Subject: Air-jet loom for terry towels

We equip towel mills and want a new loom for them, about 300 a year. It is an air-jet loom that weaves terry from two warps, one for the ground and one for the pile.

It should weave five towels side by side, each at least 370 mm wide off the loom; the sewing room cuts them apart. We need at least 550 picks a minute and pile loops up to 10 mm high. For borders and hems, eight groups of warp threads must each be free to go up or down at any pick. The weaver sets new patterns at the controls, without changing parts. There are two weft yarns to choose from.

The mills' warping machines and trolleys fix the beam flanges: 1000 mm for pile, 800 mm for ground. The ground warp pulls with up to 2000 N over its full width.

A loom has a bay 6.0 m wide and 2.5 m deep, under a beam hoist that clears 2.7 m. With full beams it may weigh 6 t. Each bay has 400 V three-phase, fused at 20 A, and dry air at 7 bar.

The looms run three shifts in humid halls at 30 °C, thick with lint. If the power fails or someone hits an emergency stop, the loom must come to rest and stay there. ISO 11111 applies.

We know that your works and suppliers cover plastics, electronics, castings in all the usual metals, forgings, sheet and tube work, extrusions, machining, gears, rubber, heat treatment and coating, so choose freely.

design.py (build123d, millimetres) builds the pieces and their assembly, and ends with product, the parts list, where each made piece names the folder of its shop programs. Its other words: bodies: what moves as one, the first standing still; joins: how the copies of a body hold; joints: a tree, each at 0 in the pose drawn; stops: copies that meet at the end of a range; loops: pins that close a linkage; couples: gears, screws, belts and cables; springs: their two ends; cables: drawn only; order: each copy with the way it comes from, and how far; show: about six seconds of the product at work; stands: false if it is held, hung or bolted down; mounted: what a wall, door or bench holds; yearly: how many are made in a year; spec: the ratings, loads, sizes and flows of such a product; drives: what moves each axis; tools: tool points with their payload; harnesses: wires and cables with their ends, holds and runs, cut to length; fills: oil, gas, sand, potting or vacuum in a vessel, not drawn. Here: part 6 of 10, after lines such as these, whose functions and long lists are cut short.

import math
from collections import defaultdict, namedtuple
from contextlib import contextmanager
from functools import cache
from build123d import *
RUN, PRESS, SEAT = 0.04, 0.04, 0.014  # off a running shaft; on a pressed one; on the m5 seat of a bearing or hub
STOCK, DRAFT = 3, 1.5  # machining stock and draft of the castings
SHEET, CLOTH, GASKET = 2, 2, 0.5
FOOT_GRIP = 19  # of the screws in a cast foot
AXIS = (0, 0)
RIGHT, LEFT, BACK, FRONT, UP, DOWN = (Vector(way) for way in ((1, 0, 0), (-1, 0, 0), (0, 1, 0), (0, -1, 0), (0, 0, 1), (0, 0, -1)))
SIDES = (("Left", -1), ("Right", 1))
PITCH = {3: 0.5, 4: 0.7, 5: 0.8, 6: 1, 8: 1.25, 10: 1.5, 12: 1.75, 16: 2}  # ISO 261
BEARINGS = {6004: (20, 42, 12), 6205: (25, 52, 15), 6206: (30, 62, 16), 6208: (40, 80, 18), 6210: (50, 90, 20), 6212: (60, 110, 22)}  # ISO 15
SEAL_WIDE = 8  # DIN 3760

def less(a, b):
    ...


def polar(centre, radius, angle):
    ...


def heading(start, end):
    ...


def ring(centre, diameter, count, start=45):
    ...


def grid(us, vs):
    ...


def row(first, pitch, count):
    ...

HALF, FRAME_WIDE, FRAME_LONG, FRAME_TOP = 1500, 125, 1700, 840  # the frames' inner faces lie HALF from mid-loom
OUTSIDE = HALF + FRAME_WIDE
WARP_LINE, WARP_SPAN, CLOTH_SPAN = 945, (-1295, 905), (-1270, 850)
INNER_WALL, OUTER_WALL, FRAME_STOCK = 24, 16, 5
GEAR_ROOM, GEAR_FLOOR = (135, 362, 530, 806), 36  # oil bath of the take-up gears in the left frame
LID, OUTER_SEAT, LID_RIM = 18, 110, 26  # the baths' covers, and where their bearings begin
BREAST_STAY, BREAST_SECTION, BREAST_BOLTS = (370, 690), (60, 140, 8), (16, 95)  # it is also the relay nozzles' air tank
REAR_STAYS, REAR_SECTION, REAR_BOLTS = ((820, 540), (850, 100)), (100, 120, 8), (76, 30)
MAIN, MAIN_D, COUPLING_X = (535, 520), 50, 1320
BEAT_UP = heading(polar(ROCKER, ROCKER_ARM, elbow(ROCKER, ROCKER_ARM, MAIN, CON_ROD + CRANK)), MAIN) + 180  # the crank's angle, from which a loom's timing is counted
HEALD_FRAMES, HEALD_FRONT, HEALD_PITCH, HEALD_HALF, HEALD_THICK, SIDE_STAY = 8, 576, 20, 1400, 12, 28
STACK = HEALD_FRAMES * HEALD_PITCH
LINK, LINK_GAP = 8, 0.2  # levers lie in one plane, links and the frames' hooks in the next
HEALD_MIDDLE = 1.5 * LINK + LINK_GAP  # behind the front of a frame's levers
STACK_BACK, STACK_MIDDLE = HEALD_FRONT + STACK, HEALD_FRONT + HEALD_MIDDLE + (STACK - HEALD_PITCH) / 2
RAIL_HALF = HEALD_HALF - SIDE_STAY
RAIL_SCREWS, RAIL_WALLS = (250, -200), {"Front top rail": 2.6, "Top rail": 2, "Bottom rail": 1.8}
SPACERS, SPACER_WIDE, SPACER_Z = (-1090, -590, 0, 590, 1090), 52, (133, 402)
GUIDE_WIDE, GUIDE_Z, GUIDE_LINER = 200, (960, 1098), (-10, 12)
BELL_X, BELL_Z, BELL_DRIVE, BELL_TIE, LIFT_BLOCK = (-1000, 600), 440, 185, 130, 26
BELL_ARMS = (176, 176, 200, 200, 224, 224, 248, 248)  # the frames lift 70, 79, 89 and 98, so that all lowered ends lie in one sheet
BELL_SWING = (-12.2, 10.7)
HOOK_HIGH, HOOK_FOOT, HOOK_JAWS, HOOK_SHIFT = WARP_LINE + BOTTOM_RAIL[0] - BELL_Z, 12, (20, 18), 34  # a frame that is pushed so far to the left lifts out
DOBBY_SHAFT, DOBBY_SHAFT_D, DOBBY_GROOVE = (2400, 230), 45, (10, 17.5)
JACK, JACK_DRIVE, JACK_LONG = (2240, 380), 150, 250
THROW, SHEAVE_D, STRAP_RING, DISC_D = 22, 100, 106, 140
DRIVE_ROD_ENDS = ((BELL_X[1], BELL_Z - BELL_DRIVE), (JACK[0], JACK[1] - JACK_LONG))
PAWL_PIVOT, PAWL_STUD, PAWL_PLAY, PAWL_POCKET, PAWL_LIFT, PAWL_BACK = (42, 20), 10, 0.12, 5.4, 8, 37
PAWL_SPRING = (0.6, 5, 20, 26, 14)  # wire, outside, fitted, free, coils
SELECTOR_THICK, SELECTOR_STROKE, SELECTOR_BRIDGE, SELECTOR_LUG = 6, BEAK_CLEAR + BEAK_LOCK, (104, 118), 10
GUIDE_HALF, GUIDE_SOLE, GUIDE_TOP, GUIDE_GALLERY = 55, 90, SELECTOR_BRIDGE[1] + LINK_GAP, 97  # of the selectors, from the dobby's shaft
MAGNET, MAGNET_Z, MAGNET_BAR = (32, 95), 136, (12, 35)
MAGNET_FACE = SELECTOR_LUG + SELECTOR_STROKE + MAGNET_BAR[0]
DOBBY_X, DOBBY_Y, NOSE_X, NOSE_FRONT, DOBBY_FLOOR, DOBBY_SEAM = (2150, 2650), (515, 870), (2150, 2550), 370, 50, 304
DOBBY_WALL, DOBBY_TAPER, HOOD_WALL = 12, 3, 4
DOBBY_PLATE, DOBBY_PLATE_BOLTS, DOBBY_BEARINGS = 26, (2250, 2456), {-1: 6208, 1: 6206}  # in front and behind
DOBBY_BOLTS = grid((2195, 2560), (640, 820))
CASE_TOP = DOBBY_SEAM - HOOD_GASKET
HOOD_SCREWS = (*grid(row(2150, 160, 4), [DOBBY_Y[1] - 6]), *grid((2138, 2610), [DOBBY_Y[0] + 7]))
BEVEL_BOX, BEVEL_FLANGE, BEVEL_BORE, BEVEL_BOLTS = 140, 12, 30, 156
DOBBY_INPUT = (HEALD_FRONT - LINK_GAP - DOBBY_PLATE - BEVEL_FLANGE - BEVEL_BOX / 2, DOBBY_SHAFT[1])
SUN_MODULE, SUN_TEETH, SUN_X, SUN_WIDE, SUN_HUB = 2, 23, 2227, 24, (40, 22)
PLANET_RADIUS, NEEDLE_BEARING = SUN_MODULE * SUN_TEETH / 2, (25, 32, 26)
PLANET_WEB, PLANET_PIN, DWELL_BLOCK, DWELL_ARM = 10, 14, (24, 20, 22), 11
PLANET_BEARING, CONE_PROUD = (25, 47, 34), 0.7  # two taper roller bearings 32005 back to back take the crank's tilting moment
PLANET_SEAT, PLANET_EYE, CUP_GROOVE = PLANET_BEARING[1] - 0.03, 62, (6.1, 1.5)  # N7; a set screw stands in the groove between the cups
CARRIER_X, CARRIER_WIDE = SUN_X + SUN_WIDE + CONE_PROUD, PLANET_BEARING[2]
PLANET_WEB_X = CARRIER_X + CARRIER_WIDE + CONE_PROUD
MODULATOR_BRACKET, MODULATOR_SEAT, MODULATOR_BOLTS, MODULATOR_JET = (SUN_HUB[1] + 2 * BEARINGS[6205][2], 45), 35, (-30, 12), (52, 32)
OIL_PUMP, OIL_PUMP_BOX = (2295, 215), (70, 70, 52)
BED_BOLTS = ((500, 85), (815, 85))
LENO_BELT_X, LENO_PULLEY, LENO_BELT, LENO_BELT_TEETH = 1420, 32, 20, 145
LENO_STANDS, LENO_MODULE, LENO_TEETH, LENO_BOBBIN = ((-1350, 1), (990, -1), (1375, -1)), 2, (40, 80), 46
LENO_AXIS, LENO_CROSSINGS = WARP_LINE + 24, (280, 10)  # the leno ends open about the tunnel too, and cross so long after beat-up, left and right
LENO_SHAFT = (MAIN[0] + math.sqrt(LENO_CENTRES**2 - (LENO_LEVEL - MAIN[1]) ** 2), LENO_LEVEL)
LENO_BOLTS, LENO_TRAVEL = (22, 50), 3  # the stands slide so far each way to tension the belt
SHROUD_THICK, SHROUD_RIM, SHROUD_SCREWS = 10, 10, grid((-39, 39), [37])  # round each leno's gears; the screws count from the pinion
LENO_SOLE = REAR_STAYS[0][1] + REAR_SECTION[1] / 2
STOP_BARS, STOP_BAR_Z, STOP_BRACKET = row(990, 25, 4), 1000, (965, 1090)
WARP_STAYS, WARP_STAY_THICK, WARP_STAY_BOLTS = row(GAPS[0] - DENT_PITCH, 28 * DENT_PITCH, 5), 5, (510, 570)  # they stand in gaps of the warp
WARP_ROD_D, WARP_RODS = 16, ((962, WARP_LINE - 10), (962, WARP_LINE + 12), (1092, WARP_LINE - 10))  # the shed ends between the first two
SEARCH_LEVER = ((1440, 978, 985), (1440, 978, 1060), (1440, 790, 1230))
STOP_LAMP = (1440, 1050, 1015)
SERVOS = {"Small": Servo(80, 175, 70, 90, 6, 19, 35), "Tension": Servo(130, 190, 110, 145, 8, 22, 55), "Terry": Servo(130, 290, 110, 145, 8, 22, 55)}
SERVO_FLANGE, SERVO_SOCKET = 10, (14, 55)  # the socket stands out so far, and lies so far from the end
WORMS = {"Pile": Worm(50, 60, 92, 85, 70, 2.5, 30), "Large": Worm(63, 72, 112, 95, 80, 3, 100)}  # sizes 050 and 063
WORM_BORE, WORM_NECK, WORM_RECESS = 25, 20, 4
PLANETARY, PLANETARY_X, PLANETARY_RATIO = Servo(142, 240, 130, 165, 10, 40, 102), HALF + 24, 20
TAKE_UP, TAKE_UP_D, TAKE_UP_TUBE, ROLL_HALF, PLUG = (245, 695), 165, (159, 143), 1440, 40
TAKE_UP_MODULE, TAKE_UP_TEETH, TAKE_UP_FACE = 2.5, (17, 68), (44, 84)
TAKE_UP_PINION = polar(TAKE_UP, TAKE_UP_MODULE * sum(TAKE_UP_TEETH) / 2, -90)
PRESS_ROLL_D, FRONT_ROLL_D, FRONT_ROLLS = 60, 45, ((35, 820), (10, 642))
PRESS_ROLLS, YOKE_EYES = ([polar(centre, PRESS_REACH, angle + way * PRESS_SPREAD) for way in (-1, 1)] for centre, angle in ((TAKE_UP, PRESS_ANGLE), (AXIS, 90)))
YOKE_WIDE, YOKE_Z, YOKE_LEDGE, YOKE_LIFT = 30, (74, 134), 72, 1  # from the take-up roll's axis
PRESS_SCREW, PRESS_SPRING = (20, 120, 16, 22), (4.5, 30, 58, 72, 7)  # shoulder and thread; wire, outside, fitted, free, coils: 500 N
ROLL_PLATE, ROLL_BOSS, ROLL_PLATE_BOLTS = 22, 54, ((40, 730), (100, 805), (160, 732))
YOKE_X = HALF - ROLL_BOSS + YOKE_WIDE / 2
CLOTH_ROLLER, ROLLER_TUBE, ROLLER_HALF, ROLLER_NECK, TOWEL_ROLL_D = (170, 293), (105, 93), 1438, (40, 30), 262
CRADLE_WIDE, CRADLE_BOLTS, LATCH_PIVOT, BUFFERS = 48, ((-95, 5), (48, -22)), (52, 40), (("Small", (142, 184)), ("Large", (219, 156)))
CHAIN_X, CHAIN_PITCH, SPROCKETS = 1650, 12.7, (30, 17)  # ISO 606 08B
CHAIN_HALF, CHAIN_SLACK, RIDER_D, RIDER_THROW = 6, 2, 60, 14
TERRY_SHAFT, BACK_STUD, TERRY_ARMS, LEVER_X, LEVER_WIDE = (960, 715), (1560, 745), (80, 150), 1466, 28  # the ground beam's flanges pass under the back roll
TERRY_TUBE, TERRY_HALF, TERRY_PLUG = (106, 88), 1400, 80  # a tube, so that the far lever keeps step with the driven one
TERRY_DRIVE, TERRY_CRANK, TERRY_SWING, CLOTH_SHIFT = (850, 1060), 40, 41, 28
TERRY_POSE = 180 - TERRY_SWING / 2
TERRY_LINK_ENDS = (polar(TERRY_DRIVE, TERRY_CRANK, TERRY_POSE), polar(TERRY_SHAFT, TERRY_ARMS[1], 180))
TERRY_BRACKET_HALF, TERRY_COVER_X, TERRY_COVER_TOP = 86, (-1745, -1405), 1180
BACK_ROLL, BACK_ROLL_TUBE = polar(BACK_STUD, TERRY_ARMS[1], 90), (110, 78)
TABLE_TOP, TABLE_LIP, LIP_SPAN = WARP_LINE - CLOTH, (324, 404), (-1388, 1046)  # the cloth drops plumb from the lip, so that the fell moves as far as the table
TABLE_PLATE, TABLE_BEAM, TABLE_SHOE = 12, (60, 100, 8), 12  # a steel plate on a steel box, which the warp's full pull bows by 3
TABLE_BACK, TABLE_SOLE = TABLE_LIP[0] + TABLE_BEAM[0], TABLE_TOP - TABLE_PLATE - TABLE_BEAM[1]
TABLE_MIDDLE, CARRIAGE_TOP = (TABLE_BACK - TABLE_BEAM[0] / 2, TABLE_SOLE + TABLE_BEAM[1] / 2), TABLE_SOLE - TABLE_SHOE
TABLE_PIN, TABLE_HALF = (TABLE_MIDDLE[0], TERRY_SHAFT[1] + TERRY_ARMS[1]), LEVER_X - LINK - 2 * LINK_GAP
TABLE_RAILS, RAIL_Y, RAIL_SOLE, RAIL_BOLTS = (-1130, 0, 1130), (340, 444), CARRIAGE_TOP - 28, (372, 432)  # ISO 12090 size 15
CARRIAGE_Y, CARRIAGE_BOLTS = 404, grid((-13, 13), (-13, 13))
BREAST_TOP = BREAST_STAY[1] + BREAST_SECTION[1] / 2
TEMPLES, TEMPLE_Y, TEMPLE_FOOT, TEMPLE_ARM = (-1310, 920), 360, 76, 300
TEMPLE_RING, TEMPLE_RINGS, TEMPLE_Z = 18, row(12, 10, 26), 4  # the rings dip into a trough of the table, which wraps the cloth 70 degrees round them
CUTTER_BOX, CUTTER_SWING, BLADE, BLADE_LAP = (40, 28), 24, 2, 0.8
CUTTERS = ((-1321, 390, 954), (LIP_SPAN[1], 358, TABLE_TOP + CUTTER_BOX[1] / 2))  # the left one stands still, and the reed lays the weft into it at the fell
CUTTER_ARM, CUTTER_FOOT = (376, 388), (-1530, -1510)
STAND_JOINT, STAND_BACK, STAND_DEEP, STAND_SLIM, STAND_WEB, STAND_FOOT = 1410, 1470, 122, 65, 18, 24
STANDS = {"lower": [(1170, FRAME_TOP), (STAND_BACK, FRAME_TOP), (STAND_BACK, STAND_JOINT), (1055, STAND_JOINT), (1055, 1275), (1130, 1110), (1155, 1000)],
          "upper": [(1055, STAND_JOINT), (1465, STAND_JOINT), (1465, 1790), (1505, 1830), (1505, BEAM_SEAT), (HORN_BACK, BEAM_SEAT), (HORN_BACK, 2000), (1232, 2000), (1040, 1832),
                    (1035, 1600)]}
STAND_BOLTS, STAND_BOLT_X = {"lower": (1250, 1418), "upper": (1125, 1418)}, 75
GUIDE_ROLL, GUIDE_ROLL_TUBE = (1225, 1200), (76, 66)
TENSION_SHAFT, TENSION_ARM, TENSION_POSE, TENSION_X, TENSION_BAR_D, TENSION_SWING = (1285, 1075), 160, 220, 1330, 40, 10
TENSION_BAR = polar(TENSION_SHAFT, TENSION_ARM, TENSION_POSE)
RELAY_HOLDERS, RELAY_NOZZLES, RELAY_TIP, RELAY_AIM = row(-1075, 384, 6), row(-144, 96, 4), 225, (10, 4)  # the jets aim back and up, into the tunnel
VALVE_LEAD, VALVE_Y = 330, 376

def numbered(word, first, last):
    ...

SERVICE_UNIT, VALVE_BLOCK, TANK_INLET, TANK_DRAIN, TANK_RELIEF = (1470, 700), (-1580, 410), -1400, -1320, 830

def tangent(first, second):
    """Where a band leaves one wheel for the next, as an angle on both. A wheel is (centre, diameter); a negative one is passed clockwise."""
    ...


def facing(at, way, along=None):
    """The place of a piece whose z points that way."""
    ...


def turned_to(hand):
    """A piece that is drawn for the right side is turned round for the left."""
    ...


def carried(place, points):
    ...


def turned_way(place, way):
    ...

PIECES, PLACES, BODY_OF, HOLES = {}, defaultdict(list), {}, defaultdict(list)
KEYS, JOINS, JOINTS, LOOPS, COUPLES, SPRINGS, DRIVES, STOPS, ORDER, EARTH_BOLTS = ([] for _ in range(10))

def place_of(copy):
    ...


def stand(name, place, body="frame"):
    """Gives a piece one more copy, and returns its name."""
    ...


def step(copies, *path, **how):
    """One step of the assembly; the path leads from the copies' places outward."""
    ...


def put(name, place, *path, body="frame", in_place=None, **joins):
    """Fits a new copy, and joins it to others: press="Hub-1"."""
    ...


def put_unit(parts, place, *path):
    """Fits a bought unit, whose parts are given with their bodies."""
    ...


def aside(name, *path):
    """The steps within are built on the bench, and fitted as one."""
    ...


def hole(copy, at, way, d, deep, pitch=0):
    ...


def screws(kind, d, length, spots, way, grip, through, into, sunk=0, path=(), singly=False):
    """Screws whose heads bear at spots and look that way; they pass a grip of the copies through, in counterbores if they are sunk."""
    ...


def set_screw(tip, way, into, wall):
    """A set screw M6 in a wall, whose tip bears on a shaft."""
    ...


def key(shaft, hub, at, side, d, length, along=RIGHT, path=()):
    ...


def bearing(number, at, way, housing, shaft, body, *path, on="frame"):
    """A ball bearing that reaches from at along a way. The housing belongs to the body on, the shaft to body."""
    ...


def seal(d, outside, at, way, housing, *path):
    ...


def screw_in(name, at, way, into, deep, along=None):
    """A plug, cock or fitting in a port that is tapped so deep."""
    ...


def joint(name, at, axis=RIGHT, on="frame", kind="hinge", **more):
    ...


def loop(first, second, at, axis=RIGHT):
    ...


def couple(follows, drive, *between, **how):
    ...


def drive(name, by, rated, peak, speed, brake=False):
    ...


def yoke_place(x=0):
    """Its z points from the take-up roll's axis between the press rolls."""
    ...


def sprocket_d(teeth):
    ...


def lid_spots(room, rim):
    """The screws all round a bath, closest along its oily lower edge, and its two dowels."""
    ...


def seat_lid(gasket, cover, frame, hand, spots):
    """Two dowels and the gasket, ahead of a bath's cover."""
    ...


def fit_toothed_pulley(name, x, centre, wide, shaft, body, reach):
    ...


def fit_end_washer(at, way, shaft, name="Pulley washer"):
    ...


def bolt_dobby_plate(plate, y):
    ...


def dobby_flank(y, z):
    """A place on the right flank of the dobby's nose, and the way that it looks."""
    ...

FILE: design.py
def fit_modulator():
    """It is laid into the dobby's nose, and its shaft pushed out through the wall."""
    (y, z), body, planet = DOBBY_INPUT, "dobby input", "planet"
    hanging, pin = Pos(0, y, z - 2 * PLANET_RADIUS) * Rot(-90, 0, 0), (PLANET_WEB_X + PLANET_WEB + LINK_GAP, y, z - 3 * PLANET_RADIUS)
    with aside("modulator", RIGHT * 90, UP * 400):
        bracket = put("Modulator bracket", (SUN_X, y, z))
        sun = put("Sun gear", Pos(SUN_X, y, z) * Rot(-90, 0, 0), RIGHT * 40, press=bracket)
        put("Needle bearing", facing((SUN_X + SUN_WIDE, y, z), LEFT), RIGHT * 40, press=sun)
        set_screw((SUN_X - SUN_HUB[1] / 2, y - SUN_HUB[0] / 2 + 1, z), FRONT, bracket, 21)
        with aside("planet carrier", RIGHT * 180):
            shaft = put("Modulator shaft", (CARRIER_X, y, z), body=body)
            key(shaft, "Planet carrier-1", (CARRIER_X + CARRIER_WIDE / 2, y, z), UP, 30, 22)
            carrier = put("Planet carrier", (CARRIER_X, y, z), RIGHT * 50, body=body, press=shaft)
            cups, cones = put_unit({"Planet bearing cups": body, "Planet bearing cones": planet}, hanging * Pos(CARRIER_X, 0, 0), RIGHT * 50)
            JOINS.append([cups, carrier, "press"])
            groove = PLANET_BEARING[1] / 2 - CUP_GROOVE[1]
            set_screw((CARRIER_X + CARRIER_WIDE / 2, y - groove, z - 2 * PLANET_RADIUS), FRONT, carrier, PLANET_EYE / 2 - groove)
            crank = put("Planet crank", hanging * Pos(PLANET_WEB_X, 0, 0), RIGHT * 70, body=planet, press=cones)
            key(crank, "Planet gear-1", (hanging * Pos(SUN_X + SUN_WIDE / 2 + 1, 0, 0)).position, DOWN, 25, 22)
            gear = put("Planet gear", hanging * Pos(SUN_X, 0, 0), LEFT * 40, body=planet, press=crank)
            put("Dwell block", pin, RIGHT * 40, body="dwell block")
        for x in row(SUN_X - SUN_HUB[1], -BEARINGS[6205][2], 2):
            bearing(6205, (x, y, z), LEFT, bracket, shaft, body, LEFT * 120)
        screw_in("Hose elbow", (SUN_X - MODULATOR_BRACKET[0] / 2, y + MODULATOR_JET[0], z + MODULATOR_BRACKET[1]), UP, bracket, 9, Vector(1, 0.4, 0).normalized())
    joint(planet, (hanging * Pos(CARRIER_X, 0, 0)).position, on=body)
    couple(planet, body, gear, sun, ratio=1, planet=True)
    joint("dwell arm", (DOBBY_SHAFT[0] - BEVEL_BOX / 2, y, z))
    joint("dwell block", pin, UP, "dwell arm", "slide", range=(0, 2 * PLANET_RADIUS))
    loop("dwell block", planet, pin)
    return bracket


def fit_frame_guide(side, hand):
    place = Pos(hand * HEALD_HALF, STACK_MIDDLE, 0) * turned_to(hand)
    with aside(f"{side} frame guide", RIGHT * hand * 12, UP * 400):
        guide = put("Frame guide", place)
        liner = put("Guide liner", place, UP * 300)
        screws("Cap screw", 6, 25, carried(place, [(-2, y, sum(GUIDE_Z) / 2) for y in (-88, 88)]), LEFT * hand, 14, liner, guide, sunk=8)
    screws("Cap screw", 12, 40, carried(place, [(175, y, FRAME_TOP + 20) for y in (-55, 55)]), UP, 20, guide, f"{side} frame-1", sunk=10)


def fit_dobby():
    (x, z), face = DOBBY_SHAFT, HEALD_FRONT - LINK_GAP
    bed = put("Dobby bed", (0, 0, 0), RIGHT * 800)
    screws("Cap screw", 12, 40, [(OUTSIDE + 19, *spot) for spot in BED_BOLTS], RIGHT, 19, bed, "Right frame-1", sunk=10)
    with aside("dobby case", RIGHT * 600):
        case = put("Dobby case", (0, 0, 0))
        bracket = fit_modulator()
        with aside("dobby gearing", UP * 30, RIGHT * 30, UP * 400):
            plate = put("Dobby front plate", (0, face, 0))
            with aside("dobby shaft", BACK * 170):
                shaft = put("Dobby shaft", Pos(x, HEALD_FRONT, z) * Rot(0, 90, 0), body="dobby shaft")
                bearing(DOBBY_BEARINGS[-1], (x, HEALD_FRONT - 3, z), FRONT, plate, shaft, "dobby shaft", FRONT * 160)
                key(shaft, "Bevel gearbox output-1", (x, HEALD_FRONT - 95, z), RIGHT, BEVEL_BORE, 70, BACK)
            box, inlet, outlet = put_unit({"Bevel gearbox case": "frame", "Bevel gearbox input": "dwell arm", "Bevel gearbox output": "dobby shaft"}, (x, *DOBBY_INPUT), FRONT * 140)
            JOINS.append([outlet, shaft, "press"])
            spots = [(u, DOBBY_INPUT[0] - BEVEL_BOX / 2 + 10, v) for u, v in ring(DOBBY_SHAFT, BEVEL_BOLTS, 4)]
            screws("Cap screw", 10, 160, spots, FRONT, BEVEL_BOX + BEVEL_FLANGE - 10, box, plate, sunk=10)
            with aside("dwell arm", LEFT * 60):
                arm = put("Dwell arm", (x - BEVEL_BOX / 2, *DOBBY_INPUT), body="dwell arm", press=inlet)
                key(arm, inlet, (x - BEVEL_BOX / 2 + 23, *DOBBY_INPUT), UP, BEVEL_BORE, 40)
            put("Lever shaft", (JACK[0], HEALD_FRONT, JACK[1]), BACK * 40, press=plate)
        bolt_dobby_plate(plate, face - DOBBY_PLATE - 20)
        screws("Cap screw", 12, 40, [(SUN_X - MODULATOR_SEAT / 2, face - 12, z + v) for v in MODULATOR_BOLTS], BACK, DOBBY_PLATE - 12, plate, bracket, sunk=12,
               path=[LEFT * 10, UP * 400])
        seal(25, 47, (NOSE_X[0] + 6, *DOBBY_INPUT), RIGHT, case, LEFT * 80)
        for name, spot in (("Filler plug", (440, 195)), ("Oil sight glass", (430, 100)), ("Drain plug", (470, 82))):
            screw_in(name, *dobby_flank(*spot), case, DOBBY_WALL + 1)
    for spot in DOBBY_BOLTS:
        screws("Cap screw", 12, 40, [(*spot, DOBBY_FLOOR + DOBBY_WALL)], UP, DOBBY_WALL, case, bed, sunk=STOCK + 1)
    joint("dobby shaft", (x, HEALD_FRONT, z), FRONT)
    couple("dobby shaft", "dwell arm", outlet, inlet, ratio=0.5, unit=True)
    fit_frame_guide(*SIDES[1])


def fit_heald_frame(body, middle, arm, top_rail):
    """It is let down to the left of its place, and pushed onto the blocks of its bell cranks."""
    with aside(body, LEFT * HOOK_SHIFT, UP * 1000):
        left = put("Side stay", Pos(-RAIL_HALF, middle, WARP_LINE) * turned_to(-1), body=body)
        rails = [put(name, (0, middle - HEALD_THICK / 2, WARP_LINE), RIGHT * 20, body=body) for name in (top_rail, "Bottom rail")]
        put("Heald set", (0, middle, WARP_LINE), RIGHT * 2 * HEALD_HALF, body=body)
        right = put("Side stay", (RAIL_HALF, middle, WARP_LINE), RIGHT * 40, body=body)
        for stay, hand in ((left, -1), (right, 1)):
            for rail, z in zip(rails, RAIL_SCREWS):
                screws("Cap screw", 5, 30, [(hand * (RAIL_HALF + 18), middle, WARP_LINE + z)], RIGHT * hand, 18, stay, rail, sunk=10)
        for x in SPACERS:
            put("Frame spacer", (x, middle, WARP_LINE), UP * 250, body=body, glue=rails[0])
        for x in BELL_X:
            hook = put("Frame hook", (x + arm, middle, BELL_Z), DOWN * 40, body=body)
            screws("Hex bolt", 6, 25, [(x + arm, middle, BELL_Z + HOOK_HIGH - HOOK_FOOT)], DOWN, HOOK_FOOT, hook, rails[1], path=[BACK * 20])
    joint(body, (0, middle, WARP_LINE), UP, kind="slide", range=[arm * math.sin(math.radians(swing)) for swing in BELL_SWING])


def fit_shedding_layer(number):
    """One heald frame with its train: eccentric, strap, jack, drive rod, and two bell cranks with their tie rod and blocks."""
    y, phase, arm = HEALD_FRONT + (number - 1) * HEALD_PITCH, 90 * (-1) ** number, BELL_ARMS[number - 1]
    links, off = y + LINK + LINK_GAP, BACK * (STACK_BACK + DOBBY_PLATE + 4 - y)
    eccentric, pawl, frame = (f"{name} {number}" for name in ("eccentric", "pawl", "heald frame"))

    def at(spot, level=y, angle=0):
        return Pos(spot[0], level, spot[1]) * Rot(0, -angle, 0)

    def lever(name, body, pivot):
        with aside(f"{body} {number}", off):
            copy = put(name, at(pivot), body=f"{body} {number}")
            put("Lever hub", at(pivot), BACK * 20, body=f"{body} {number}", press=copy)
        joint(f"{body} {number}", at(pivot).position, FRONT)
        return copy

    def pinned(name, body, first, start, second, end):
        body, ends = f"{body} {number}", [(first, start), (second, end)][name == "Eccentric strap":]
        with aside(body, *{"Eccentric strap": [off], "Drive rod": [BACK * 4, (at(end).position - at(start).position) / 2, BACK * 1100]}.get(name, [BACK * 4])):
            copy = put(name, at(start, links, heading(start, end)), body=body)
            for bush, spot in (("Rod bush" if len(ends) == 2 else "Strap bush", start), ("Rod bush", end)):
                put(bush, facing(at(spot, links).position, BACK), BACK * 20, body=body, press=copy)
        for holder, spot in ends:
            put("Rod pin", at(spot, y + LINK), off if spot[0] > DOBBY_X[0] else BACK * 20, body=BODY_OF[holder], press=holder)
        joint(body, at(start, links).position, FRONT, BODY_OF[first])
        loop(body, BODY_OF[second], at(end, links).position, FRONT)

    place = at(DOBBY_SHAFT, y, phase)
    seats = carried(place, [(0, PAWL_POCKET / 2, PAWL_BACK + length) for length in (0, PAWL_SPRING[2])])
    with aside(eccentric, off):
        sheave = put("Eccentric", place, body=eccentric)
        put("Eccentric bush", facing(at(DOBBY_SHAFT, y + HEALD_PITCH - LINK_GAP).position, FRONT), BACK * 20, body=eccentric, press=sheave)
        catch = put("Pawl", place, FRONT * 20, body=pawl)
        spring = put("Pawl spring", facing(seats[0], turned_way(place, UP)), FRONT * 20, body=eccentric)
    SPRINGS.append({"copy": spring, "from": [pawl, seats[0]], "to": [eccentric, seats[1]]})
    joint(eccentric, place.position, FRONT)
    couple(eccentric, "dobby shaft", catch, "Dobby shaft-1", ratio=1)
    joint(pawl, carried(place, [(PAWL_PIVOT[0], PAWL_POCKET / 2, PAWL_PIVOT[1])])[0], BACK, eccentric, range=(0, PAWL_LIFT))
    jack = lever("Jack", "jack", JACK)
    cranks = [lever("Bell crank", f"{side.lower()} bell crank", (x, BELL_Z)) for (side, _), x in zip(SIDES, BELL_X)]
    pinned("Eccentric strap", "strap", sheave, polar(DOBBY_SHAFT, THROW, phase), jack, (JACK[0], JACK[1] - JACK_DRIVE))
    pinned("Drive rod", "drive rod", jack, DRIVE_ROD_ENDS[1], cranks[1], DRIVE_ROD_ENDS[0])
    pinned("Tie rod", "tie rod", cranks[1], (BELL_X[1], BELL_Z - BELL_TIE), cranks[0], (BELL_X[0], BELL_Z - BELL_TIE))
    blocks = {f"{side.lower()} lift block {number}": (crank, (x + arm, BELL_Z)) for (side, _), crank, x in zip(SIDES, cranks, BELL_X)}
    for body, (crank, spot) in blocks.items():
        put("Lift block", at(spot, links), BACK * 4, body=body)
        put("Link pin", at(spot, y + LINK), BACK * 20, body=BODY_OF[crank], press=crank)
    fit_heald_frame(frame, y + HEALD_MIDDLE, arm, "Front top rail" if number == 1 else "Top rail")
    for body, (crank, spot) in blocks.items():
        joint(body, at(spot, links).position, LEFT, frame, "slide", range=(0, arm * (1 - math.cos(math.radians(BELL_SWING[0])))))
        loop(body, BODY_OF[crank], at(spot, links).position, FRONT)


def fit_selectors(end_plate):
    """Guide, selectors and solenoids are let down over the discs as one."""
    (x, z), levels = DOBBY_SHAFT, row(HEALD_FRONT + LINK / 2, HEALD_PITCH, HEALD_FRAMES)
    with aside("selectors", UP, LEFT * 3, UP * 200):
        guide = put("Selector guide", (x, HEALD_FRONT + STACK / 2, z))
        slides = [put("Selector", (x, y, z), UP * 160, body=f"selector {number}") for number, y in enumerate(levels, 1)]
        bars = {hand: put("Magnet bar", Pos(x, (levels[0] + levels[-1]) / 2, z) * turned_to(hand), UP * 60) for _, hand in SIDES}
        for slide, y, (_, hand) in zip(slides, levels, SIDES * HEALD_FRAMES):
            body, out = BODY_OF[slide], RIGHT * hand
            face, lug = ((x + hand * reach, y, z + MAGNET_Z) for reach in (MAGNET_FACE, SELECTOR_LUG))
            hole(bars[hand], face, out, 16, MAGNET_BAR[0], 1.5)
            hole(slide, lug, out, 3, 10, PITCH[3])
            solenoid = [stand("Selector magnet", facing(face, out)), stand("Selector plunger", facing(lug, out), body)]
            step(solenoid, out * 40)
            joint(body, (x, y, z + SELECTOR_BRIDGE[0]), kind="slide", range=(-SELECTOR_STROKE, SELECTOR_STROKE))
            STOPS.extend({"joint": body, "at": way * SELECTOR_STROKE, "between": [slide, bar]} for way, bar in bars.items())
            drive(body, solenoid, 6, 12, 400)
        for y, way in ((HEALD_FRONT - DOBBY_PLATE, FRONT), (STACK_BACK + DOBBY_PLATE, BACK)):
            screw_in("Hose elbow", (x, y, z + GUIDE_GALLERY), way, guide, 9, LEFT)
    top = GUIDE_TOP + MAGNET_BAR[1]
    for (y, plate), (hand, bar) in grid(((HEALD_FRONT - DOBBY_PLATE / 2, "Dobby front plate-1"), (STACK_BACK + DOBBY_PLATE / 2, end_plate)), bars.items()):
        screws("Cap screw", 6, 80, [(x + hand * (MAGNET_FACE - MAGNET_BAR[0] / 2), y, z + top)], UP, top - GUIDE_SOLE, [bar, guide], plate)


def close_dobby():
    (x, z), back = DOBBY_SHAFT, STACK_BACK + DOBBY_PLATE
    with aside("dobby end plate", BACK * 32, UP * 400):
        plate = put("Dobby end plate", (0, STACK_BACK, 0), press="Lever shaft-3")
        bearing(DOBBY_BEARINGS[1], (x, STACK_BACK + 3, z), BACK, plate, "Dobby shaft-1", "dobby shaft", FRONT * 40)
    bolt_dobby_plate(plate, back + 20)
    fit_box("Oil pump", facing((OIL_PUMP[0], back, OIL_PUMP[1]), BACK, LEFT), OIL_PUMP_BOX[1], plate, BACK * 5, UP * 400, round_by=[RIGHT * 60, UP * 400])
    fit_selectors(plate)
    for number, x in enumerate(BELL_X, 1):
        cheek = put("Rear cheek", (x, 0, 0), BACK * 1100, press=f"Lever shaft-{number}")
        spots = [(x, REAR_STAYS[1][0] + y, REAR_STAYS[1][1] + REAR_SECTION[1] / 2 + 19) for y in (-2, 26)]
        screws("Cap screw", 10, 30, spots, UP, 19, cheek, "Rear stay-2", sunk=8)
    for shaft, way in zip(numbered("Lever shaft-", 1, 3), (RIGHT, RIGHT, DOWN)):
        screw_in("Hose elbow", place_of(shaft).position + BACK * (STACK + DOBBY_PLATE), BACK, shaft, 10, way)
    fit_frame_guide(*SIDES[0])


def cover_dobby():
    top, gasket = DOBBY_SEAM + HOOD_WALL, put("Hood gasket", (0, 0, CASE_TOP), UP * 300)
    for name, spots, lift in (("Dobby hood", HOOD_SCREWS, 200), ("Gear case lid", grid((NOSE_X[0] + 5, NOSE_X[1] - 5), [440]), 350)):
        screws("Cap screw", 6, 16, [(*spot, top) for spot in spots], UP, top - CASE_TOP, [put(name, (0, 0, 0), UP * lift), gasket], "Dobby case-1")


# ================================================================ Assembly: leno and warp stop
def leno_pose(crossing, hand):
    """The angle of a wheel, to the nearest tooth, whose yarn eyes come level so long after beat-up."""
    pitch = 360 / LENO_TEETH[1]
    return (hand * (90 + (BEAT_UP + crossing) * LENO_TEETH[0] / LENO_TEETH[1]) % 180 // pitch + 0.5) * pitch


def fit_leno():
    y, z = LENO_SHAFT
    joint("leno shaft", (0, y, z))
    with aside("leno", UP * 800):
        shaft = put("Leno shaft", (0, y, z), body="leno shaft")
        for number, (x, hand) in enumerate(LENO_STANDS, 1):
            place, inward, body = Pos(x, y, 0) * turned_to(hand), RIGHT * hand, f"leno wheel {number}"
            if number < 3:
                key(shaft, f"Leno pinion-{number}", (x + hand * 13, y, z), UP, 25, 22)
                shroud = put("Leno shroud", place * Pos(0, 0, z), -inward * 500)
                pinion = put("Leno pinion", place * Pos(0, 0, z), -inward * 500, body="leno shaft", press=shaft)
            bearing(6205, (x, y, z), -inward, f"Leno stand-{number}", shaft, "leno shaft", -inward * 500)
            with aside(f"leno stand {number}", -inward * 550):
                holder = put("Leno stand", place)
                if number < 3:
                    place *= Pos(0, 0, LENO_AXIS) * Rot(leno_pose(LENO_CROSSINGS[number - 1], hand), 0, 0)
                    wheel = put("Leno wheel", place, inward * 60, body=body)
                    put("Link bush", facing((x + hand * LINK_GAP, y, LENO_AXIS), inward), inward * 60, body=body, press=wheel)
                    put("Terry pin", place, inward * 60, press=holder)
            if number < 3:
                grip = SHROUD_THICK + SHEET
                screws("Cap screw", 5, 30, [(x + hand * grip, y + u, z + v) for u, v in SHROUD_SCREWS], inward, grip, shroud, holder)
                joint(body, (x, y, LENO_AXIS))
                for way in (DOWN, UP):
                    seat, bobbin = carried(place, [(LINK + LINK_GAP, 0, way.Z * LENO_BOBBIN)])[0], f"leno bobbin {len(PLACES['Leno bobbin']) + 1}"
                    hole(wheel, seat, inward, 6, LINK, PITCH[6])
                    put_unit({"Leno spindle": body, "Leno bobbin": bobbin}, facing(seat, inward, turned_way(place, way)), inward * 40)
                    joint(bobbin, seat, on=body)
                couple(body, "leno shaft", wheel, pinion, ratio=-LENO_TEETH[0] / LENO_TEETH[1])
        key(shaft, "Leno pulley-1", (LENO_BELT_X + 5, y, z), UP, 25, 22)
        pulley = fit_toothed_pulley("Leno pulley", LENO_BELT_X, LENO_SHAFT, LENO_BELT, shaft, "leno shaft", 50)
    for number, (x, hand) in enumerate(LENO_STANDS, 1):
        spots = [(x + hand * u, y, LENO_SOLE + FOOT_GRIP) for u in LENO_BOLTS]
        screws("Cap screw", 10, 30, spots, UP, FOOT_GRIP, f"Leno stand-{number}", "Rear stay-1", path=[RIGHT * hand * 100, FRONT * 60, UP * 800])
    couple("leno shaft", "main shaft", pulley, "Leno drive pulley-1", belt=put("Leno belt", (LENO_BELT_X, *MAIN), in_place="wound"))


def fit_warp_stays():
    with aside("warp stays", UP * 600):
        stays = [stand("Warp stay", (x, 0, 0)) for x in WARP_STAYS]
        step(stays)
        for centre in WARP_RODS:
            put("Warp rod", (0, *centre), RIGHT * 2 * HALF, weld=stays)
    face = REAR_STAYS[0][0] + REAR_SECTION[0] / 2 + WARP_STAY_THICK
    for stay, x in zip(stays, WARP_STAYS):
        screws("Cap screw", 8, 20, [(x + 30, face, z) for z in WARP_STAY_BOLTS], BACK, WARP_STAY_THICK, stay, "Rear stay-1")


def fit_warp_stop():
    step([stand("Drop wire bar", (0, y, STOP_BAR_Z)) for y in STOP_BARS], UP * 300)
    for side, hand in SIDES:
        place = Pos(hand * HEALD_HALF, sum(STOP_BRACKET) / 2, 0) * turned_to(hand)
        bracket = put("Stop bracket", place, RIGHT * hand * 14, UP * 300)
        screws("Cap screw", 12, 40, carried(place, [(175, y, FRAME_TOP + 20) for y in (-35, 35)]), UP, 20, bracket, f"{side} frame-1", sunk=10)
    hole(bracket, (*SEARCH_LEVER[0][:2], STOP_LAMP[2]), UP, 12 - PRESS / 2, STOP_LAMP[2] - SEARCH_LEVER[0][2] + 2)
    lever = put("Search lever", SEARCH_LEVER[0], UP * 50, press=bracket)
    way = Vector(less(SEARCH_LEVER[2], SEARCH_LEVER[1])).normalized()
    put("Ball knob", facing(SEARCH_LEVER[2], way), way * 25, press=lever)
    screw_in("Warp stop lamp", STOP_LAMP, UP, bracket, 17)


# ================================================================ Assembly: servos
def fit_servo(kind, place, gearbox, hub, output, ratio):
    """A servo on a gearbox; its rotor follows the gearbox's output."""
    size, way, body = SERVOS[kind], Vector(turned_way(place, UP)), BODY_OF[hub]
    motor = put_unit({f"{kind} servo housing": "frame", f"{kind} servo shaft": body}, place, way * (size.reach + 10))
    screws("Cap screw", size.screw, 25 if size.screw == 6 else 30, carried(place, [(*spot, SERVO_FLANGE) for spot in ring(AXIS, size.circle, 4)]), way, SERVO_FLANGE, motor[0], gearbox)
    JOINS.append([hub, motor[1], "clamp"])
    joint(body, place.position, way)
    couple(body, BODY_OF[output], hub, output, ratio=ratio, unit=True)
    return motor


def fit_worm(kind, name, at, along, shaft, seat, side, grip, length):
    """A worm gearbox with its spigot in a seat, screwed from behind that. Its worm points along, its keyway to that side."""
    size = WORMS[kind]
    place = facing(Vector(at) + RIGHT * size.proud, LEFT, along)
    inlet = place * facing((size.half + WORM_NECK, size.centres, size.wide / 2), RIGHT, BACK)
    box, wheel, worm = stand(f"{kind} worm housing", place), stand(f"{kind} worm wheel", facing(place.position, LEFT, side), BODY_OF[shaft]), stand(f"{kind} worm", inlet, f"{name} servo")
    step([box, wheel, worm], LEFT * 100)
    hole(seat, at, LEFT, size.spigot, WORM_RECESS)
    screws("Cap screw", 8, length, carried(place, [(*spot, size.proud - grip) for spot in ring(AXIS, size.circle, 4)]), RIGHT, grip, seat, box, sunk=9)
    return inlet, box, worm, wheel, size.ratio


def key_worm(kind, at, shaft, side):
    key(shaft, f"{kind} worm wheel-{len(PLACES[f'{kind} worm wheel']) + 1}", Vector(at) + LEFT * 45, side, WORM_BORE, 70)


def fit_planetary(kind, centre, angle, body, seat):
    place = facing((-PLANETARY_X, *centre), LEFT, (0, *polar(AXIS, 1, angle)))
    square_on = facing(place.position, LEFT, UP)
    inlet = square_on * Pos(0, 0, PLANETARY.long)
    box, shaft, hub = stand("Planetary housing", square_on), stand("Planetary shaft", place, body), stand("Planetary hub", inlet, f"{kind.lower()} servo")
    step([box, shaft, hub], LEFT * 240)
    screws("Cap screw", 10, 30, carried(square_on, [(*spot, 15) for spot in ring(AXIS, PLANETARY.circle, 4)]), LEFT, 15, box, seat, path=[LEFT * 100], singly=True)
    return shaft, fit_servo(kind, inlet, box, hub, shaft, PLANETARY_RATIO)


# ================================================================ Assembly: take-up and terry motion
def dress_breast_stay(stay):
    for x in TABLE_RAILS:
        put("Rail seat", (x, 0, 0), UP * 40, weld=stay)
    for x in RELAY_HOLDERS:
        screw_in("Relay valve", (x - VALVE_LEAD, VALVE_Y, BREAST_TOP), UP, stay, BREAST_SECTION[2])
    screw_in("Relief valve", (TANK_RELIEF, VALVE_Y, BREAST_TOP), UP, stay, BREAST_SECTION[2])
    screw_in("Drain cock", (TANK_DRAIN, BREAST_STAY[0], BREAST_TOP - BREAST_SECTION[1]), DOWN, stay, BREAST_SECTION[2])


def fit_long_shafts():
    """They go into the left frame before the right one closes on them."""
    body = "take-up roll"
    with aside(body, RIGHT * 200, FRONT * 500):
        roll = put("Take-up roll", (0, *TAKE_UP), body=body)
        put("Take-up grip", (0, *TAKE_UP), body=body, in_place="wound", glue=roll)
        for side, hand in SIDES:
            put(f"{side} take-up journal", Pos(hand * ROLL_HALF, *TAKE_UP) * turned_to(hand), RIGHT * hand * 60, body=body, press=roll)
    joint(body, (0, *TAKE_UP))
    body = "terry shaft"
    with aside(body, RIGHT * 40, UP * 300):
        shaft = put("Terry shaft", (0, *TERRY_SHAFT), body=body)
        necks = [put("Terry journal", Pos(hand * TERRY_HALF, *TERRY_SHAFT) * turned_to(hand), RIGHT * hand * 100, body=body, press=shaft) for _, hand in SIDES]
        for number, (x, angle) in enumerate(((PLANETARY.reach - PLANETARY_X - LEVER_WIDE, 90), (-LEVER_X - LEVER_WIDE, 0), (LEVER_X, 0)), 1):
            place, neck = Pos(x, *TERRY_SHAFT) * Rot(angle, 0, 0), necks[x > 0]
            key(neck, f"Terry lever-{number}", (x + LEVER_WIDE / 2, *TERRY_SHAFT), turned_way(place, UP), 40, 25)
            put("Terry lever", place, RIGHT * math.copysign(120, x), body=body, press=neck)
    joint(body, (0, *TERRY_SHAFT))


def fit_take_up_drive():
    body, face, left, right = "take-up pinion", -OUTSIDE - LID, "Left take-up journal-1", "Right take-up journal-1"
    bearing(6205, (-HALF - GEAR_FLOOR, *TAKE_UP_PINION), RIGHT, "Left frame-1", "Take-up pinion-1", body, LEFT * 150)
    key(left, "Take-up gear-1", (-HALF - sum(TAKE_UP_FACE) / 2 + 4, *TAKE_UP), FRONT, 40, 40)
    gear = put("Take-up gear", Pos(-HALF, *TAKE_UP) * turned_to(-1), LEFT * 150, body="take-up roll", press=left)
    fit_end_washer((-HALF - TAKE_UP_FACE[1], *TAKE_UP), LEFT, left)
    pinion = put("Take-up pinion", Pos(-HALF, *TAKE_UP_PINION) * turned_to(-1) * Rot(-90, 0, 0), LEFT * 150, body=body)
    spots, pins = lid_spots(GEAR_ROOM, LID_RIM - 2)
    spots[0] = (TAKE_UP_PINION[0] + WORMS["Large"].half + 6, spots[0][1])  # beside the gearbox, which hides the middle of the lower edge
    gasket = seat_lid("Gear gasket", "Gear cover-1", "Left frame-1", -1, pins)
    key_worm("Large", (face, *TAKE_UP_PINION), pinion, DOWN)
    with aside("gear cover", LEFT * 150):
        cover = put("Gear cover", (-OUTSIDE, 0, 0))
        seal(30, 47, (face + WORM_RECESS, *TAKE_UP_PINION), RIGHT, cover, LEFT * 20)
        for name, spot in (("Filler plug", (320, 775)), ("Oil sight glass", (335, 600)), ("Drain plug", (335, 555))):
            screw_in(name, (face, *spot), LEFT, cover, LID)
        gearbox = fit_worm("Large", "take-up", (face, *TAKE_UP_PINION), DOWN, pinion, cover, DOWN, LID - 2, 30)
    screws("Cap screw", 8, 30, [(face, *spot) for spot in spots], LEFT, LID, [cover, gasket], "Left frame-1")
    fit_end_washer((face + WORMS["Large"].proud - WORMS["Large"].wide, *TAKE_UP_PINION), LEFT, pinion, "Gearbox washer")
    joint(body, (-HALF - GEAR_FLOOR, *TAKE_UP_PINION))
    couple(body, "take-up roll", pinion, gear, ratio=-TAKE_UP_TEETH[1] / TAKE_UP_TEETH[0])
    drive("take-up roll", fit_servo("Small", *gearbox), 454, 908, 45, brake=True)
    body = "cloth roller"
    bearing(6206, (HALF + SEAL_WIDE, *CLOTH_ROLLER), RIGHT, "Right frame-1", "Roller drive shaft-1", body, RIGHT * 150)
    shaft = put("Roller drive shaft", (HALF, *CLOTH_ROLLER), RIGHT * 200, body=body)
    bearing(6206, (OUTSIDE, *CLOTH_ROLLER), LEFT, "Right frame-1", shaft, body, RIGHT * 100)
    key(shaft, "Roller socket-1", (HALF - 16, *CLOTH_ROLLER), BACK, 30, 22)
    put("Roller socket", (ROLLER_HALF, *CLOTH_ROLLER), LEFT * 50, FRONT * 300, body=body, press=shaft)
    key(shaft, "Slipping clutch-1", (CHAIN_X + 10, *CLOTH_ROLLER), BACK, 30, 40)
    clutch = put("Slipping clutch", (CHAIN_X, *CLOTH_ROLLER), RIGHT * 100, body=body, press=shaft)
    fit_end_washer((CHAIN_X + 40, *CLOTH_ROLLER), RIGHT, shaft)
    key(right, "Take-up sprocket-1", (CHAIN_X, *TAKE_UP), BACK, 40, 25)
    wheel = put("Take-up sprocket", (CHAIN_X, *TAKE_UP), RIGHT * 100, body="take-up roll", press=right)
    fit_end_washer((CHAIN_X + 20, *TAKE_UP), RIGHT, right)
    joint(body, (HALF, *CLOTH_ROLLER))
    couple(body, "take-up roll", clutch, wheel, belt=put("Roller chain", (CHAIN_X, *TAKE_UP), in_place="wound"))
    out = tangent((TAKE_UP, sprocket_d(SPROCKETS[0])), (CLOTH_ROLLER, sprocket_d(SPROCKETS[1])))
    stud = polar(polar(TAKE_UP, (sprocket_d(SPROCKETS[0]) + RIDER_D) / 2 + CHAIN_HALF + CHAIN_SLACK - RIDER_THROW, out), 200, out + 90)
    screw_in("Chain rider", (OUTSIDE, *stud), RIGHT, "Right frame-1", OUTER_WALL + 4, (0, *polar(AXIS, 1, out)))


def fit_press_rolls():
    """Two springs press their yokes toward the take-up roll."""
    way, rolls = Vector(turned_way(yoke_place(), UP)), numbered("press roll ", 1, len(PRESS_ROLLS))
    seats = {f"{side.lower()} press yoke": (side, hand, yoke_place(hand * YOKE_X) * turned_to(hand)) for side, hand in SIDES}
    with aside("press rolls", way * 500):
        copies = [put("Press roll", (0, *centre), UP * 300, body=body) for body, centre in zip(rolls, PRESS_ROLLS)]
        for number, (yoke, (_, hand, place)) in enumerate(seats.items(), 1):
            for copy, body, centre in zip(copies, rolls, PRESS_ROLLS):
                bearing(6004, (hand * (HALF - ROLL_BOSS), *centre), RIGHT * hand, f"Press yoke-{number}", copy, body, RIGHT * hand * 30, on=yoke)
            put("Press yoke", place, RIGHT * hand * 30, body=yoke)
    for number, (yoke, (side, _, place)) in enumerate(seats.items(), 1):
        ledge, low, high = carried(place, [(0, 0, z) for z in (YOKE_LEDGE, YOKE_Z[1], YOKE_LEDGE + PRESS_SCREW[1])])
        SPRINGS.append({"copy": put("Press spring", facing(low, way), way * 80), "from": [yoke, low], "to": ["frame", high]})
        screw_in("Press screw", ledge, way, f"{side} roll plate-1", 27)
        joint(yoke, low, way, kind="slide", range=(YOKE_LEDGE - YOKE_Z[0], YOKE_LIFT), holds_by="load")
        STOPS.append({"joint": yoke, "at": YOKE_LEDGE - YOKE_Z[0], "between": [f"Press yoke-{number}", f"{side} roll plate-1"]})
    for body, centre in zip(rolls, PRESS_ROLLS):
        joint(body, (-ROLL_HALF, *centre), on="left press yoke")
        loop(body, "right press yoke", (HALF - ROLL_BOSS, *centre))


def fit_cloth_rolls():
    rolls = dict(zip(numbered("front roll ", 1, len(FRONT_ROLLS)), FRONT_ROLLS))
    with aside("front rolls", (UP + FRONT) * 400):
        copies = [put("Front roll", (0, *centre), FRONT * 300, body=body) for body, centre in rolls.items()]
        for side, hand in SIDES:
            for copy, (body, centre) in zip(copies, rolls.items()):
                bearing(6004, (hand * (HALF - ROLL_BOSS), *centre), RIGHT * hand, f"{side} roll plate-1", copy, body, RIGHT * hand * 30)
            put(f"{side} roll plate", (hand * HALF, 0, 0), RIGHT * hand * 30)
    for side, hand in SIDES:
        screws("Cap screw", 10, 30, [(hand * (HALF - 14), *spot) for spot in ROLL_PLATE_BOLTS], LEFT * hand, 14, f"{side} roll plate-1", f"{side} frame-1", sunk=9, singly=True)
    for body, centre in rolls.items():
        joint(body, (0, *centre))
    fit_press_rolls()


def fit_cloth_roller():
    body, (y, z), face = "cloth roller", CLOTH_ROLLER, CRADLE_WIDE - HALF
    cradle = put("Roller cradle", (-HALF, y, z), FRONT * 300)
    screws("Cap screw", 10, 45, [(face - 18, y + u, z + v) for u, v in CRADLE_BOLTS], RIGHT, CRADLE_WIDE - 18, cradle, "Left frame-1", sunk=18)
    for size, spot in BUFFERS:
        screw_in(f"{size} buffer", (-HALF, *spot), RIGHT, "Left frame-1", 21)
    with aside(body, UP * 80, FRONT * 500):
        roller = put("Cloth roller", (0, y, z), body=body)
        necks = [put("Roller journal", Pos(hand * ROLLER_HALF, y, z) * turned_to(hand), RIGHT * hand * 60, body=body, press=roller) for _, hand in SIDES]
    screws("Cap screw", 8, 30, [(ROLLER_HALF + 16, y, z - 35)], DOWN, 15, "Roller socket-1", necks[1], sunk=19)
    latch = put("Roller latch", (face, y, z), UP * 40, FRONT * 300)
    screws("Hex bolt", 10, 25, [(face + LINK, y + LATCH_PIVOT[0], z + LATCH_PIVOT[1])], RIGHT, LINK, latch, cradle)


def fit_terry_link(name, body, x, first, start, second, end, *path):
    """A link whose left face lies at x, on pins in two pieces; each is given with the side that it lies on."""
    with aside(body, UP * 2):
        copy = put(name, Pos(x, *start) * Rot(heading(start, end), 0, 0), body=body)
        for spot in (start, end):
            put("Link bush", facing((x, *spot), RIGHT), RIGHT * 20, body=body, press=copy)
    for (holder, side), spot in ((first, start), (second, end)):
        put("Terry pin", Pos(x + LINK / 2 + side * (LINK / 2 + LINK_GAP), *spot) * turned_to(-side), LEFT * side * 38, *path, body=BODY_OF[holder], press=holder)
    joint(body, (x, *start), on=BODY_OF[first[0]])
    loop(body, BODY_OF[second[0]], (x, *end))


def fit_cutter(number, at, onto, edge):
    """Its screws stand that way from the spindle."""
    body, place, on = f"cutter {number}", Pos(*at), BODY_OF[onto]
    opened = place * Rot(CUTTER_SWING, 0, 0)
    with aside(body, UP * 100):
        magnet, spindle = stand("Cutter solenoid", place, on), stand("Cutter spindle", opened, body)
        step([magnet, spindle])
        fixed = put("Fixed blade", place * Pos(BLADE, 0, 0), RIGHT * 20, body=on)
        screws("Cap screw", 3, 8, carried(place, [(BLADE, -9, way * 9) for way in (-1, 1)]), RIGHT, BLADE, fixed, magnet)
        put("Moving blade", opened * Pos(BLADE + RUN, 0, 0), RIGHT * 20, body=body)
        screws("Cap screw", 3, 8, carried(place, [(2 * BLADE + RUN, 0, 0)]), RIGHT, 0, [], spindle)
    screws("Cap screw", 4, 16, carried(place, [(u, edge * 8, 9 - CUTTER_BOX[1] / 2) for u in (-32, -14)]), UP, 9, magnet, onto, sunk=CUTTER_BOX[1] - 9)
    joint(body, place.position, on=on, range=(-CUTTER_SWING, 0))
    drive(body, [magnet, spindle], 0.3, 0.5, 2400)

def fit_cloth_table():
    body, path = "cloth table", (UP * 5, FRONT * 60, UP * 300)
    for number, x in enumerate(TABLE_RAILS, 1):
        rail, carriage = put_unit({"Table rail": "frame", "Table carriage": body}, (x, 0, RAIL_SOLE), *path)
        for v, shift in zip(RAIL_BOLTS, (10, RAIL_Y[0] + 30 - CARRIAGE_Y)):
            screws("Cap screw", 4, 16, [(x, v, RAIL_SOLE + 10)], UP, 10, rail, f"Rail seat-{number}", sunk=5)
            ORDER[-1]["aside"] = {carriage: (0, shift, 0)}
    with aside(body, *path):
        table = put("Table beam", (0, 0, 0), body=body)
        plate = put("Cloth table", (0, 0, 0), UP * 40, body=body, weld=table)
        lugs = [put("Table lug", Pos(hand * TABLE_HALF, *TABLE_PIN) * turned_to(hand), RIGHT * hand * 40, body=body, weld=table) for _, hand in SIDES]
        for x in TABLE_RAILS:
            put("Table shoe", (x, 0, CARRIAGE_TOP), DOWN * 40, body=body)
            screw_in("Shoe screw", (x, TABLE_MIDDLE[0], TABLE_SOLE), DOWN, table, TABLE_BEAM[2])
    for number, x in enumerate(TABLE_RAILS, 1):
        spots = [(x + u, CARRIAGE_Y + v, TABLE_SOLE) for u, v in CARRIAGE_BOLTS]
        for pair in (spots[::2], spots[1::2]):
            way_in = [BACK * (TABLE_LIP[1] + 6 - pair[0][1]), UP * 300]
            screws("Cap screw", 4, 16, pair, UP, TABLE_SHOE, f"Table shoe-{number}", f"Table carriage-{number}", path=way_in)
        for spot in spots[::2]:
            hole(plate, (*spot[:2], TABLE_TOP), UP, 6, TABLE_PLATE)  # for the key
    joint(body, (0, *TABLE_PIN), FRONT, kind="slide", range=(0, CLOTH_SHIFT))
    for number, ((side, hand), x) in enumerate(zip(SIDES, TEMPLES), 1):
        fit_terry_link("Table link", f"{side.lower()} table link", hand * (TABLE_HALF + LEVER_X) / 2 - LINK / 2,
                       (f"Terry lever-{number + 1}", hand), (TERRY_SHAFT[0], TABLE_PIN[1]), (lugs[number - 1], -hand), TABLE_PIN)
        with aside(f"{side} temple", UP * 100):
            temple = put("Temple", Pos(x, TEMPLE_Y, TABLE_TOP) * turned_to(hand), body=body)
            screw_in("Temple cylinder", (x, TEMPLE_Y, TABLE_TOP + TEMPLE_Z), LEFT * hand, temple, 19)
        screws("Cap screw", 6, 45, [(x + hand * u, TEMPLE_Y, TABLE_TOP + 24) for u in (30, 60)], UP, 24 + TABLE_PLATE, temple, table, sunk=17)
    arm = put("Cutter arm", (0, 0, 0), UP * 300)
    screws("Cap screw", 6, 25, [(x, sum(CUTTER_ARM) / 2, FRAME_TOP + 16) for x in CUTTER_FOOT], UP, 16, arm, "Left frame-1")
    fit_cutter(1, CUTTERS[0], arm, -1)
    fit_cutter(2, CUTTERS[1], plate, 1)


def fit_terry_drive():
    body, (y, z), x = "terry crank", TERRY_DRIVE, PLANETARY.reach - PLANETARY_X
    bracket = put("Terry bracket", (-HALF, y, 0), UP * 400)
    screws("Cap screw", 12, 40, [(-HALF - 90, y + way * 55, FRAME_TOP + 20) for way in (-1, 1)], UP, 20, bracket, "Left frame-1", sunk=10)
    joint(body, (x, y, z), range=(0, TERRY_SWING))
    shaft, motor = fit_planetary("Terry", TERRY_DRIVE, TERRY_POSE, body, bracket)
    key(shaft, "Terry crank-1", (x - LEVER_WIDE / 2, y, z), (0, *polar(AXIS, -1, TERRY_POSE)), 40, 25)
    crank = put("Terry crank", Pos(x - LEVER_WIDE, y, z) * Rot(TERRY_POSE, 0, 0), RIGHT * 32, UP * 300, body=body, press=shaft)
    fit_terry_link("Terry link", "terry link", x + LINK_GAP, (crank, -1), TERRY_LINK_ENDS[0], ("Terry lever-1", -1), TERRY_LINK_ENDS[1], FRONT * 30, RIGHT * 160, UP * 500)
    drive(body, motor, 269, 450, 600, brake=True)
    cover = put("Terry cover", (0, y, 0), UP * 400)
    for way in (FRONT, BACK):
        screws("Button screw", 6, 12, [Vector(-HALF - 12, y, level) + way * (TERRY_BRACKET_HALF + SHEET) for level in (z - 110, z + 36)], way, SHEET, cover, bracket)


def fit_back_roll():
    body = "back rest"
    with aside(body, BACK * 400):
        axle = put("Back roll axle", (0, *BACK_ROLL), body=body)
        roll = put("Back roll", (0, *BACK_ROLL), RIGHT * 2 * HALF, body="back roll")
        for _, hand in SIDES:
            bearing(6208, (hand * ROLL_HALF, *BACK_ROLL), LEFT * hand, roll, axle, body, RIGHT * hand * 100, on="back roll")
            arm = put("Back roll arm", Pos(hand * LEVER_X, *BACK_STUD) * turned_to(hand), RIGHT * hand * 40, body=body, press=axle)
            put("Wrist bush", facing((hand * LEVER_X, *BACK_STUD), RIGHT * hand), RIGHT * hand * 40, body=body, press=arm)
    joint(body, (0, *BACK_STUD))
    joint("back roll", (0, *BACK_ROLL), on=body)
    for number, (side, hand) in enumerate(SIDES, 1):
        put("Load pin" if hand > 0 else "Back roll stud", Pos(hand * LEVER_X, *BACK_STUD) * turned_to(hand), LEFT * hand * 60, BACK * 300, press=f"{side} frame-1")
        fit_terry_link("Back roll link", f"{side.lower()} back link", hand * (TABLE_HALF + LEVER_X) / 2 - LINK / 2, (f"Terry lever-{number + 1}", hand),
                       polar(TERRY_SHAFT, TERRY_ARMS[0], 90), (f"Back roll arm-{number}", hand), polar(BACK_STUD, TERRY_ARMS[0], 90))


# ================================================================ Assembly: stands and beams
def bolt_stand(side, hand, which, onto):
    spots = [(hand * (HALF + STAND_BOLT_X), y, STANDS[which][0][1] + STAND_FOOT) for y in STAND_BOLTS[which]]
    screws("Hex bolt", 16, 45, spots, UP, STAND_FOOT, f"{side} {which} stand-1", onto)


def fit_pile_tension():
    """The guide roll and the tension bar lie between the lower stands."""
    body, pose, left, right = "tension bar", Pos(0, *TENSION_SHAFT) * Rot(TENSION_POSE, 0, 0), "Left lower stand-1", "Right lower stand-1"
    put("Left lower stand", (-HALF, 0, 0), UP * 600)
    bolt_stand("Left", -1, "lower", "Left frame-1")
    joint(body, pose.position, range=(-TENSION_SWING, 0))
    output, motor = fit_planetary("Tension", TENSION_SHAFT, TENSION_POSE, body, left)
    drive(body, motor, 134, 400, 600, brake=True)
    with aside(body, RIGHT * 60, UP * 500):
        shaft, bar = put("Tension shaft", pose, body=body), put("Tension bar", (0, *TENSION_BAR), FRONT * 100, body=body)
        for number, x in enumerate((-TENSION_X - LEVER_WIDE, TENSION_X), 1):
            key(shaft, f"Tension arm-{number}", (x + LEVER_WIDE / 2, *TENSION_SHAFT), turned_way(pose, BACK), 40, 25)
            put("Tension arm", pose * Pos(x, 0, 0), RIGHT * math.copysign(220, x), body=body, press=(shaft, bar))
        put("Tension coupling", (PLANETARY.reach - PLANETARY_X, *TENSION_SHAFT), LEFT * 60, body=body, clamp=(shaft, output))
        bearing(6208, (HALF, *TENSION_SHAFT), RIGHT, right, shaft, body, RIGHT * 30)
    body = "pile guide roll"
    with aside(body, RIGHT * 30, UP * 400):
        roll = put("Pile guide roll", (0, *GUIDE_ROLL), body=body)
        for holder, hand in ((left, -1), (right, 1)):
            neck = put("Guide roll journal", Pos(hand * ROLL_HALF, *GUIDE_ROLL) * turned_to(hand), RIGHT * hand * 60, body=body, press=roll)
            bearing(6205, (hand * HALF, *GUIDE_ROLL), RIGHT * hand, holder, neck, body, RIGHT * hand * 30)
    joint(body, (0, *GUIDE_ROLL))
    put("Right lower stand", (HALF, 0, 0), RIGHT * 40, UP * 600)
    bolt_stand("Right", 1, "lower", "Right frame-1")
